**Background**

We sell 1U network switches that go into 19-inch racks. The deepest model is too long to hang safely from two front posts. Rear rails that already exist hold its tail on the back posts. Installers now need a kit that fixes the front of the switch to the front posts.

**Goals**

- Carry an 8.5 kg switch whose centre of gravity is 250 mm behind its front panel, midway between the front and rear supports.
- With all four corners held, take four times the weight without permanent bending.
- Before the tail is held, take twice the weight on the front posts alone. Permanent sag must stay under 0.5 mm, measured 250 mm back.
- Take a 250 N push across the rack without permanent bending.
- Earth the chassis to each front post through 0.1 ohm at most.
- Fit lighter models with the same kit.
- Let one cross-head screwdriver do all the work.

**Constraints**

- Volume is 20,000 kits a year, at about 5 US dollars to make, packed. The kit weighs at most 0.5 kg without its carton.
- Racks follow EIA-310. Post holes are 465.1 ± 1.6 mm apart across the rack and, within each 1U, 15.875 mm apart in height. The opening is 450 mm. The front may be at most 482.6 mm wide and 43.66 mm high.
- Posts are tapped 12-24 or take cage nuts. Some customers use their own 10-32 or M6 screws.
- The switch is 442 mm wide. Its front panel finishes flush with the front of the mounting.
- Each side wall has M4 threads in pairs, 30 mm apart about mid-height. They lie 22 and 252 mm behind the front panel. Lighter models have them at 43 mm and at 222 or 243 mm.
- Screws must reach 3 to 5 mm into the wall.
- The walls stay clear from 300 mm back, for the rear rails.
- Use is indoors. Visible surfaces match the switch's matt black.

The designer's answer:

**What the front corners carry**

The switch weighs 8.5 × 9.81 = 83 N. Four times that over four corners is 83 N a corner, and I use 84 N. Twice the weight on the two front posts is also 84 N a side, but that is the harder case. It acts about 250 mm behind the posts, with nothing at the tail to take the moment. The sideways push gives 125 N a side.

The room is tight across the rack. A 442 mm chassis in a 450 mm opening leaves 4 mm a side for bracket, finish and screw heads together. The front may reach 20.3 mm out from each wall.

**A long leg on the wall, a short ear on the post**

Each side gets one L-shaped bracket. Its leg lies flat on the switch's wall, and its ear turns outward onto the front post.

A short bracket held only by the front pair of threads would save steel. With the tail free, however, two screws 30 mm apart must resist 84 × 230 / 30 = 644 N each. An M4 screw at 1.5 N·m clamps with about 1.9 kN, which holds some 280 N by friction at a coefficient of 0.15. The joint would slip until the screw heads bore on their seats. With a leg that reaches the pair at 252 mm, those two screws share the 84 N directly, at 42 N each.

A full-length rail to the back posts would also work, but it would run over the wall that the rear rails need. The leg therefore ends at 263 mm, 11 mm past the last holes and well short of 300 mm.

The front pair is needed too. If the leg were screwed on at 252 mm only, the sideways push would bend 250 mm of free sheet: 125 × 250 / 20.5 = 1,520 MPa through the holes. With the pair at 22 mm in use, only 20 mm is free.

**Two millimetres of steel**

The leg stands on edge under the weight, so it is stiff that way. The sideways push sets the steel and the thickness. It is hardest on lighter models screwed on at 43 mm, where 41 mm of leg is free. Plain DC01 yields from 140 MPa, so their legs would take only about 140 N of the 250 N. Sheet of 2.5 mm would cost a quarter more steel and still see 125 × 40.5 / 32.3 = 157 MPa through the holes. I choose HC340LA cold-rolled steel instead, which yields at 340 MPa or more.

- At 2 mm thick and 43.4 mm high, a countersunk hole pair leaves a modulus of 20.5 mm³. There the push gives 125 × 20 / 20.5 = 122 MPa on the 8.5 kg switch, and 125 × 41 / 20.5 = 250 MPa on those lighter models.
- At 1.5 mm the lighter models' legs would see 125 × 41.5 / 11.4 = 455 MPa, and the section through the ear's slots up to 125 × 42.25 / 9.0 = 587 MPa, which is far over the yield.
- At 3 mm the two brackets alone weigh about 0.55 kg, over the limit for the whole kit.

Under the weight, the worst section of the leg runs through the front hole pair. Countersinks cut its modulus from 628 to about 390 mm³, so the stress is 84 × 230 / 390 = 50 MPa.

**Screw heads that pass between the posts**

With both legs on and 0.07 mm of coat on each face, the switch is 446.3 mm wide. That leaves about 1.85 mm a side. An M4 pan head is higher than that and would catch the post, so the wall screws are countersunk.

The holes are 4.6 mm, countersunk at 90° to 7.4 mm on the side toward the post. A 7 mm small head then sits just below the surface, and 0.6 mm of straight hole remains under the cone. An M4 × 6 screw reaches about 4 mm into the wall. An 8 mm screw would reach about 6 mm, which is too deep.

Five pairs of holes cover the whole range of switches. The pairs at 243 and 252 mm are the closest, with 1.6 mm of metal between their countersinks.

**Slots for racks that vary**

The post holes lie (465.1 − 442) / 2 = 11.55 mm out from the wall, and the slots are centred at 11.5 mm. Rack tolerance moves each hole by 0.8 mm. A round 6.5 mm hole would give a 5.5 mm screw only 0.5 mm each way. Slots 10 mm long give more than 2 mm across the rack, and their 6.5 mm width still passes M6 after coating.

There are three slots at the standard 15.875 mm pitch. The outer two carry the load, and the middle one serves racks that offer a middle hole. The 10.8 mm screw head overlaps the slot's long sides by at least 1.6 mm, even with the screw pushed to one side.

The ear reaches 20 mm from the wall, leaving 3.5 mm of metal outside the slots. The inside bend radius is 1.5 mm and ends 3.5 mm out from the wall. The post's edge is at 4 mm, so the ear seats flat when the switch is centred between the posts.

**Earthing through a painted part**

Matt black powder coat matches the switch but insulates. Masking bare patches would add work to 40,000 brackets a year. Instead, both kinds of screw have toothed heads. The teeth stand 0.2 mm high under the rack screw, and 0.14 mm square to the cone on the wall screw. Both cut through a 0.07 mm coat. Current passes from wall thread to screw, bracket, rack screw and post.

**One die for both sides**

The bracket is symmetrical about its long centre line. Turned over, it fits the other wall, so a single part runs at 40,000 a year.

I estimate 1.67 dollars a bracket from a progressive die, tooling included, and 2.30 by laser and press brake. Both include 0.03 for the stronger steel, at some 0.15 dollars more a kilo. Out of 5 dollars, a stamped pair leaves 1.66 for screws, washers, bag and packing. A laser-cut pair leaves 0.40, which is too little for twelve screws. The die wins.

The die pierces, notches, bends and parts the blank from 2 mm coil. HC340LA springs back further than DC01, so the die bends it a little past square. It wants one thickness throughout, one bend, and slots clear of the radius; they start 3 mm beyond it. The first and last hole pairs can pilot the strip.

The countersinks are cut afterwards in a drill jig. Pressing them in would push metal into the 1.6 mm webs and the 3 mm edges and swell the leg. Tumbling then takes off the burrs before coating. The free corners are rounded to 2 mm.

**Bought parts**

- Four 12-24 × 3/4 pan-head rack screws in black zinc, long enough for cage nuts.
- Eight M4 × 6 countersunk screws, four a bracket.
- Four black M6 toothed lock washers, for customers' own plain screws.
- One 50 × 70 mm polyethylene zip bag for all sixteen.

All the screws have the same cross recess, 4 mm across.

**Packing and fitting**

At the factory, the screws and washers are counted into the bag, the bag is zipped, and it goes into the carton with the two brackets.

On site, each bracket is screwed to its wall through one front pair and one far pair. The switch is slid in until the ears meet the posts, with its tail in the rear rails. Two rack screws a side go in, plain ones with a lock washer under the head. The switch is levelled, and the screws are tightened. To remove it, the rack screws come out and the switch is drawn forward with its brackets on.

**Check against the brief**

- **Four times the weight, four corners held:** met. The leg sees at most 50 MPa against 340. The load enters 22 mm behind the ear's front, so the lower rack screw takes only 84 × 22 / 31.75 = 58 N from the moment.
- **Twice the weight on the front posts:** to be tested. The lower screw now takes 84 × 252 / 31.75 = 667 N, and the ear may yield in spots at the rims of the screw heads. Even in DC01 I estimate 0.04 mm of permanent sag, against 0.5 mm allowed, and HC340LA yields later.
- **250 N push:** met for the 8.5 kg switch, to be tested on models screwed on at 43 mm. On the 8.5 kg switch the leg is safe at 122 MPa, but the ear passes the same moment on to the rack screws. If the section through its three slots had to carry it all, the stress would be 125 × 21 / 15.9 = 165 MPa, under half the yield. The clamped screw heads take part of that.
- **Earth, 0.1 ohm:** to be tested on first samples. Customers' own screws need toothed heads too, and cage nuts must touch bare metal on the post. As those screws may be plain, four black M6 toothed lock washers go into the bag, to cut the coat under their heads. They sit loosely on 10-32 screws, so the earth has to be measured with those too.
- **Lighter models:** met for fit; every listed thread position has its holes. Screwed on at 43 mm, they have yet to be tested with the 250 N push, as shown below.
- **One cross-head screwdriver:** to be tested. Every screw has the same 4 mm recess, so one driver fits all; a 5.5 mm recess on the rack screws would need a second. At the wall screws' 1.5 N·m, a rack screw clamps with 1.5 / (0.2 × 0.0055) = 1,360 N, twice the 667 N that the lower one must hold. Whether the small recess drives them that tight in posts and cage nuts has to be tested.
- **Front height:** met, 43.54 mm coated.
- **Front width:** shown at nominal size only, 482.3 mm coated. Only 0.3 mm is left for the tolerance of both bends and for a chassis that comes out wide. These have to be added up before release, and the ear shortened if they come to more.
- **Opening:** met, 446.3 mm.
- **Post holes and customers' screws:** met. Even M6 has 1.9 mm of play each way across the rack, where 0.8 mm is needed.
- **Flush front panel:** met; the hole positions are measured from the ear's front face.
- **Screw reach:** met, about 4 mm.
- **Clear wall from 300 mm:** met, 263 mm.
- **Mass:** met, about 0.40 kg.
- **Matt black:** met. The brackets are matt black, and the rack screws, whose heads show, are in black zinc, as bright zinc would stand out.
- **Indoor use:** met; powder coat and black zinc are usual protection for steel indoors.
- **Cost:** not costed as a whole. The die, the single bracket and the bought screws serve it. Quotes for the screws, washers, bag and packing are still needed, and must stay within the 1.66 dollars left.

Two other weak spots remain. Four times the weight on the front posts alone would bend the ears, so that factor depends on the rear rails. On lighter models screwed on at 43 mm, the legs bear the full 250 N push at 250 MPa against 340. The ears see 125 × 42 / 15.9 = 330 MPa at worst, which is too close if the sheet runs thin. Leaving out the middle slot would bring that down to 125 × 42 / 20.3 = 259 MPa. That choice has to be made before release, and the full push has to be tested on a model screwed on at 43 mm.

design.py (build123d, millimetres) builds the pieces and their assembly, and ends with product, the parts list, where each made piece names the folder of its shop programs. Its other words: bodies: what moves as one, the first standing still; flexible: thin and springy; order: each copy with the way it comes from, and how far; stands: false if it is held, hung or bolted down; mounted: what a wall, door or bench holds; beside: lies by the product; part_of: the larger machine; in_place: wound, tied or threaded where it sits; carries: the load of its use; yearly: how many are made in a year; spec: the ratings, loads, sizes and flows of such a product; tools: tool points with their payload.

FILE: design.py
"""Front brackets of a four-post rack mount for a 1U switch, as unpacked: two brackets and a bag of screws and washers."""
from math import atan2, cos, degrees, radians

from build123d import *


# Bracket: the same piece serves left and right
SHEET = 2
LENGTH = 263  # from the ear's outer face
HEIGHT = 43.4  # EIA-310 1U panel: under 43.66 with the coat and the die's tolerance
EAR = 20  # from the face that lies on the chassis; EIA-310 panel: under 482.6 over both ears with the coat
BEND_R = 1.5  # inside
CORNER_R = 2

# In the rack the ears lie on the front posts, and the switch's tail slides into its own rear rails
SWITCH_KG = 8.5
POST_LOAD = 84  # newtons on one bracket: a quarter of four times that weight, or twice its share before the tail is held
SIDE_LOAD = 125  # newtons on one bracket: half of a push of 250 across the rack

# Ear slots: EIA-310 19 inch posts, for 12-24, 10-32 or M6 screws
POST_PITCH = 15.875
SLOT_OUT = 11.5  # meets post holes 465.1 apart from a chassis 442 wide
SLOT_L, SLOT_W = 10, 6.5
SLOT_ROWS = (-POST_PITCH, 0, POST_PITCH)

# Leg holes: M4 countersunk, on the switch's own pattern; one pair by the ear and one far pair are screwed to its wall
HOLE_D, SINK_D = 4.6, 7.4
ROW_PITCH = 30
PAIRS = (22, 43, 222, 243, 252)
HOLES = [(x, side * ROW_PITCH / 2) for x in PAIRS for side in (-1, 1)]

# Rack screw: 12-24 UNC x 3/4, ASME B18.6.3 pan head, for the tapped holes or cage nuts of an EIA-310 post
RACK_D, RACK_L = 5.5, 19
RACK_PITCH = 25.4 / 24
PAN_D, PAN_H, PAN_RIM = 10.8, 3.8, 1.4

# Chassis screw: M4 x 6 with the 7 mm small head, 90 degrees; it sinks under the leg's face and reaches 4 into the switch
CHASSIS_D, CHASSIS_L, CHASSIS_PITCH = 4, 6, 0.7
FLAT_D = 7
CONE_H = (FLAT_D - CHASSIS_D) / 2

TIP = 0.5  # chamfer at the start of a thread
CROSS_W = 1  # wings of the cross recess

# Teeth under both heads cut through the powder coat and earth the switch, through the bracket, to the post
TOOTH = 0.2
PAN_TEETH, FLAT_TEETH = 12, 6

# Lock washer: M6, for customers' own plain rack screws; its teeth are drawn as ridges on both faces
WASHER_HOLE, WASHER_D, WASHER_T = 6.4, 11, 0.7

# Bag: a stock zip bag, folded at its foot
BAG_W, BAG_L = 50, 70
FILM = 0.1
ZIP_AT, ZIP_W = 57, 1
LIPS = 0.5  # over both films at the mouth; the zip's hooks between them are left out
BAG_ROWS = ((0, BAG_W, 1), (3, BAG_W, 6.5), (10, 49, 11.5), (22, 48, 12), (40, 48, 7), (ZIP_AT, BAG_W, LIPS))  # along, wide, high

# Where things lie; the screws in the bag as x, y and the way the shank points
BRACKET_PITCH = 53.5
BAG_AT = (-34.5, -10)
RACK_SCREWS = ((-15.5, 20, 295), (7, 13, 330), (-3.5, 15.5, 95), (5, 23.5, 110))  # in one layer
CHASSIS_SCREWS = ((7, 5.5, 190), (-9.5, 27, 165), (-12, 31.5, 85), (18.5, 14, 315),
                  (15.5, 15.5, 125), (16.5, 20.5, 50), (16, 29, 235), (8.5, 29.5, 55))
LOCK_WASHERS = ((14.9, 39.7), (6.5, 47.2), (-4.7, 47), (-15.2, 42.9))  # flat, between the screws and the zip


def make_bracket():
    with BuildPart() as bracket:
        with BuildSketch(Plane.XZ) as section:
            Polygon((0, 0), (LENGTH, 0), (LENGTH, SHEET), (SHEET, SHEET), (SHEET, EAR), (0, EAR), align=None)
            fillet(section.vertices().sort_by_distance((SHEET, SHEET))[0], BEND_R)
            fillet(section.vertices().sort_by_distance((0, 0))[0], BEND_R + SHEET)
        extrude(amount=HEIGHT / 2, both=True)
        leg_corners = bracket.edges().filter_by(Axis.Z).group_by(Axis.X)[-1]
        ear_corners = bracket.edges().filter_by(Axis.X).group_by(Axis.Z)[-1]
        fillet(leg_corners + ear_corners, CORNER_R)
        with BuildSketch(Plane.YZ):
            with Locations([(y, SLOT_OUT) for y in SLOT_ROWS]):
                SlotOverall(SLOT_L, SLOT_W, rotation=90)
        extrude(amount=SHEET, mode=Mode.SUBTRACT)
        with Locations([(x, y, SHEET) for x, y in HOLES]):
            CounterSinkHole(HOLE_D / 2, SINK_D / 2, counter_sink_angle=90)
    return bracket.part


def cross_recess(top, span, depth):
    with BuildPart() as recess:
        for plane in (Plane.XZ, Plane.YZ):
            with BuildSketch(plane):
                Polygon((-span / 2, top), (-CROSS_W, top - depth), (CROSS_W, top - depth), (span / 2, top), align=None)
            extrude(amount=CROSS_W / 2, both=True)
    return recess.part


def teeth(count, inner, outer):
    """Sharp ridges that run outward on a head or washer, between two points (radius, z) of its bearing face."""
    with BuildPart() as tooth:
        for radius, z in (inner, outer):
            with BuildSketch(Plane.YZ.offset(radius)), Locations((0, z)):
                RegularPolygon(TOOTH, 4)
        loft()
    return [place * tooth.part for place in PolarLocations(0, count)]


def make_rack_screw():
    r = RACK_D / 2
    with BuildPart() as screw:
        with BuildSketch(Plane.XZ):
            with BuildLine():
                Polyline((r, PAN_H), (0, PAN_H), (0, -RACK_L), (r - TIP, -RACK_L), (r, TIP - RACK_L),
                         (r, 0), (PAN_D / 2, 0), (PAN_D / 2, PAN_RIM))
                TangentArc((r, PAN_H), (PAN_D / 2, PAN_RIM), tangent=(1, 0))
            make_face()
        revolve(axis=Axis.Z)
        add(teeth(PAN_TEETH, (r + TOOTH, 0), (PAN_D / 2 - TOOTH, 0)))
        add(cross_recess(PAN_H, CHASSIS_D, CHASSIS_D / 2), mode=Mode.SUBTRACT)  # as in the chassis screw: one driver
    return screw.part


def make_chassis_screw():
    r = CHASSIS_D / 2
    with BuildPart() as screw:
        with BuildSketch(Plane.XZ):
            Polygon((0, 0), (0, -CHASSIS_L), (r - TIP, -CHASSIS_L), (r, TIP - CHASSIS_L),
                    (r, -CONE_H), (FLAT_D / 2, 0), align=None)
        revolve(axis=Axis.Z)
        add(teeth(FLAT_TEETH, (r + TOOTH, TOOTH - CONE_H), (FLAT_D / 2 - 2 * TOOTH, -2 * TOOTH)))
        add(cross_recess(0, CHASSIS_D, CHASSIS_D / 2), mode=Mode.SUBTRACT)
    return screw.part


def make_lock_washer():
    with BuildPart() as washer:
        with BuildSketch():
            Circle(WASHER_D / 2)
            Circle(WASHER_HOLE / 2, mode=Mode.SUBTRACT)
        extrude(amount=WASHER_T / 2, both=True)
        for z in (-WASHER_T / 2, WASHER_T / 2):
            add(teeth(PAN_TEETH, (WASHER_HOLE / 2 + TOOTH, z), (WASHER_D / 2 - TOOTH, z)))
    return washer.part


def pillow(inset):
    """The swell of the filled bag, so far within its outside."""
    with BuildPart() as swell:
        for y, wide, high in BAG_ROWS:
            with BuildSketch(Plane.XZ.offset(-max(y, inset))), Locations((0, high / 2)):
                SlotOverall(wide - 2 * inset, high - 2 * inset)
        loft()
        extrude(swell.faces().sort_by(Axis.Y)[-1], amount=BAG_L - ZIP_AT)
    return swell.part


def make_bag():
    with BuildPart() as bag:
        add(pillow(0))
        with Locations((0, ZIP_AT + ZIP_W, ZIP_W / 2)):
            Box(BAG_W - 2 * LIPS, ZIP_W, ZIP_W)
        add(pillow(FILM), mode=Mode.SUBTRACT)
    return bag.part


def lying(x, y, heading, head_d, shank_d, length):
    """A screw in the bag, resting on the rim of its head and on its tip."""
    lean = degrees(atan2((head_d - shank_d) / 2, length - TIP))
    return Pos(x, y, FILM + head_d / 2 * cos(radians(lean))) * Rot(Z=heading) * Rot(Y=lean - 90)


if __name__ == "__main__":
    bracket, rack_screw, chassis_screw = make_bracket(), make_rack_screw(), make_chassis_screw()
    lock_washer = make_lock_washer()
    in_bag = Location(BAG_AT)
    assembly = Compound(children=[
        Location((0, 0, 0)) * bracket,  # Bracket-1
        Location((0, BRACKET_PITCH, 0)) * bracket,  # Bracket-2
        in_bag * make_bag(),  # Bag-1
        *[in_bag * lying(*at, PAN_D, RACK_D, RACK_L) * rack_screw for at in RACK_SCREWS],  # Rack screw
        *[in_bag * lying(*at, FLAT_D, CHASSIS_D, CHASSIS_L) * chassis_screw for at in CHASSIS_SCREWS],  # Chassis screw
        *[in_bag * Pos(*at, FILM + TOOTH + WASHER_T / 2) * lock_washer for at in LOCK_WASHERS],  # Lock washer
    ])

brackets = ["Bracket-1", "Bracket-2"]
rack_screws = [f"Rack screw-{n + 1}" for n in range(len(RACK_SCREWS))]
screws = rack_screws + [f"Chassis screw-{n + 1}" for n in range(len(CHASSIS_SCREWS))]
washers = [f"Lock washer-{n + 1}" for n in range(len(LOCK_WASHERS))]
product = {
    "name": "Four-post rack bracket kit for a 1U switch",
    "yearly": 20000,
    "pieces": {
        "Bracket": {"folder": "bracket", "material": "steel HC340LA", "finish": "black paint"},  # matt powder coat
        "Rack screw": {"bought": "rack screw 12-24 x 3/4, serrated pan head, cross recess as on M4, black zinc",
                       "material": "bolt steel 23MnB4", "finish": "blackened steel",
                       "threads": [{"male": True, "d": RACK_D, "pitch": RACK_PITCH,
                                    "from": [0, 0, 0], "to": [0, 0, -RACK_L]}]},
        "Chassis screw": {"bought": "countersunk earthing screw M4x6, serrated small head 7 mm, cross recess, black zinc",
                          "material": "bolt steel 23MnB4", "finish": "blackened steel",
                          "threads": [{"male": True, "d": CHASSIS_D, "pitch": CHASSIS_PITCH,
                                       "from": [0, 0, -CONE_H], "to": [0, 0, -CHASSIS_L]}]},
        "Lock washer": {"bought": "toothed lock washer M6, black", "material": "spring steel", "finish": "blackened steel"},
        "Bag": {"bought": "polyethylene zip bag 50 x 70", "material": "LDPE", "finish": "clear", "flexible": True},
    },
    "bodies": {"kit": brackets},
    "part_of": "rack-mounted network switch",
    "stands": False,
    "mounted": brackets,
    "beside": ["Bag-1", *screws, *washers],
    # The order of packing: the screws and washers are counted out, and the bag is opened, filled through its mouth and zipped shut
    "order": [{"put": ["Bracket-1"]},
              {"put": ["Bracket-2"], "from": [0, 0, 1], "travel": 30},
              {"put": screws, "from": [0, 0, 1], "travel": 30},
              *[{"put": [name], "from": [0, 0, 1], "travel": 30} for name in washers],
              {"put": ["Bag-1"], "in_place": "opened"}],
    # In the rack a bracket stands on edge, so the weight acts along its y
    "carries": [{"on": [name], "newtons": POST_LOAD, "way": [0, -1, 0]} for name in brackets],
    "spec": {"size": [None, None, EAR], "grams": 400, "rated_kg": SWITCH_KG,
             "mates": [["Bracket-1", "rack 19 rail"]],  # one 1U ear on one post, without a slide
             "loads": [{"on": "Bracket-1", "newtons": POST_LOAD, "way": [0, -1, 0], "at": [PAIRS[-1], 0, SHEET / 2]},
                       {"on": "Bracket-2", "newtons": SIDE_LOAD, "way": [0, 0, 1], "at": [PAIRS[0], BRACKET_PITCH, SHEET / 2]}],
             # The brackets stay on the switch, which is drawn forward out of its rear rails
             "swap": {"pull": [-1, 0, 0], "grip": "Bracket-1", "tools": True, "undo": rack_screws}},
}
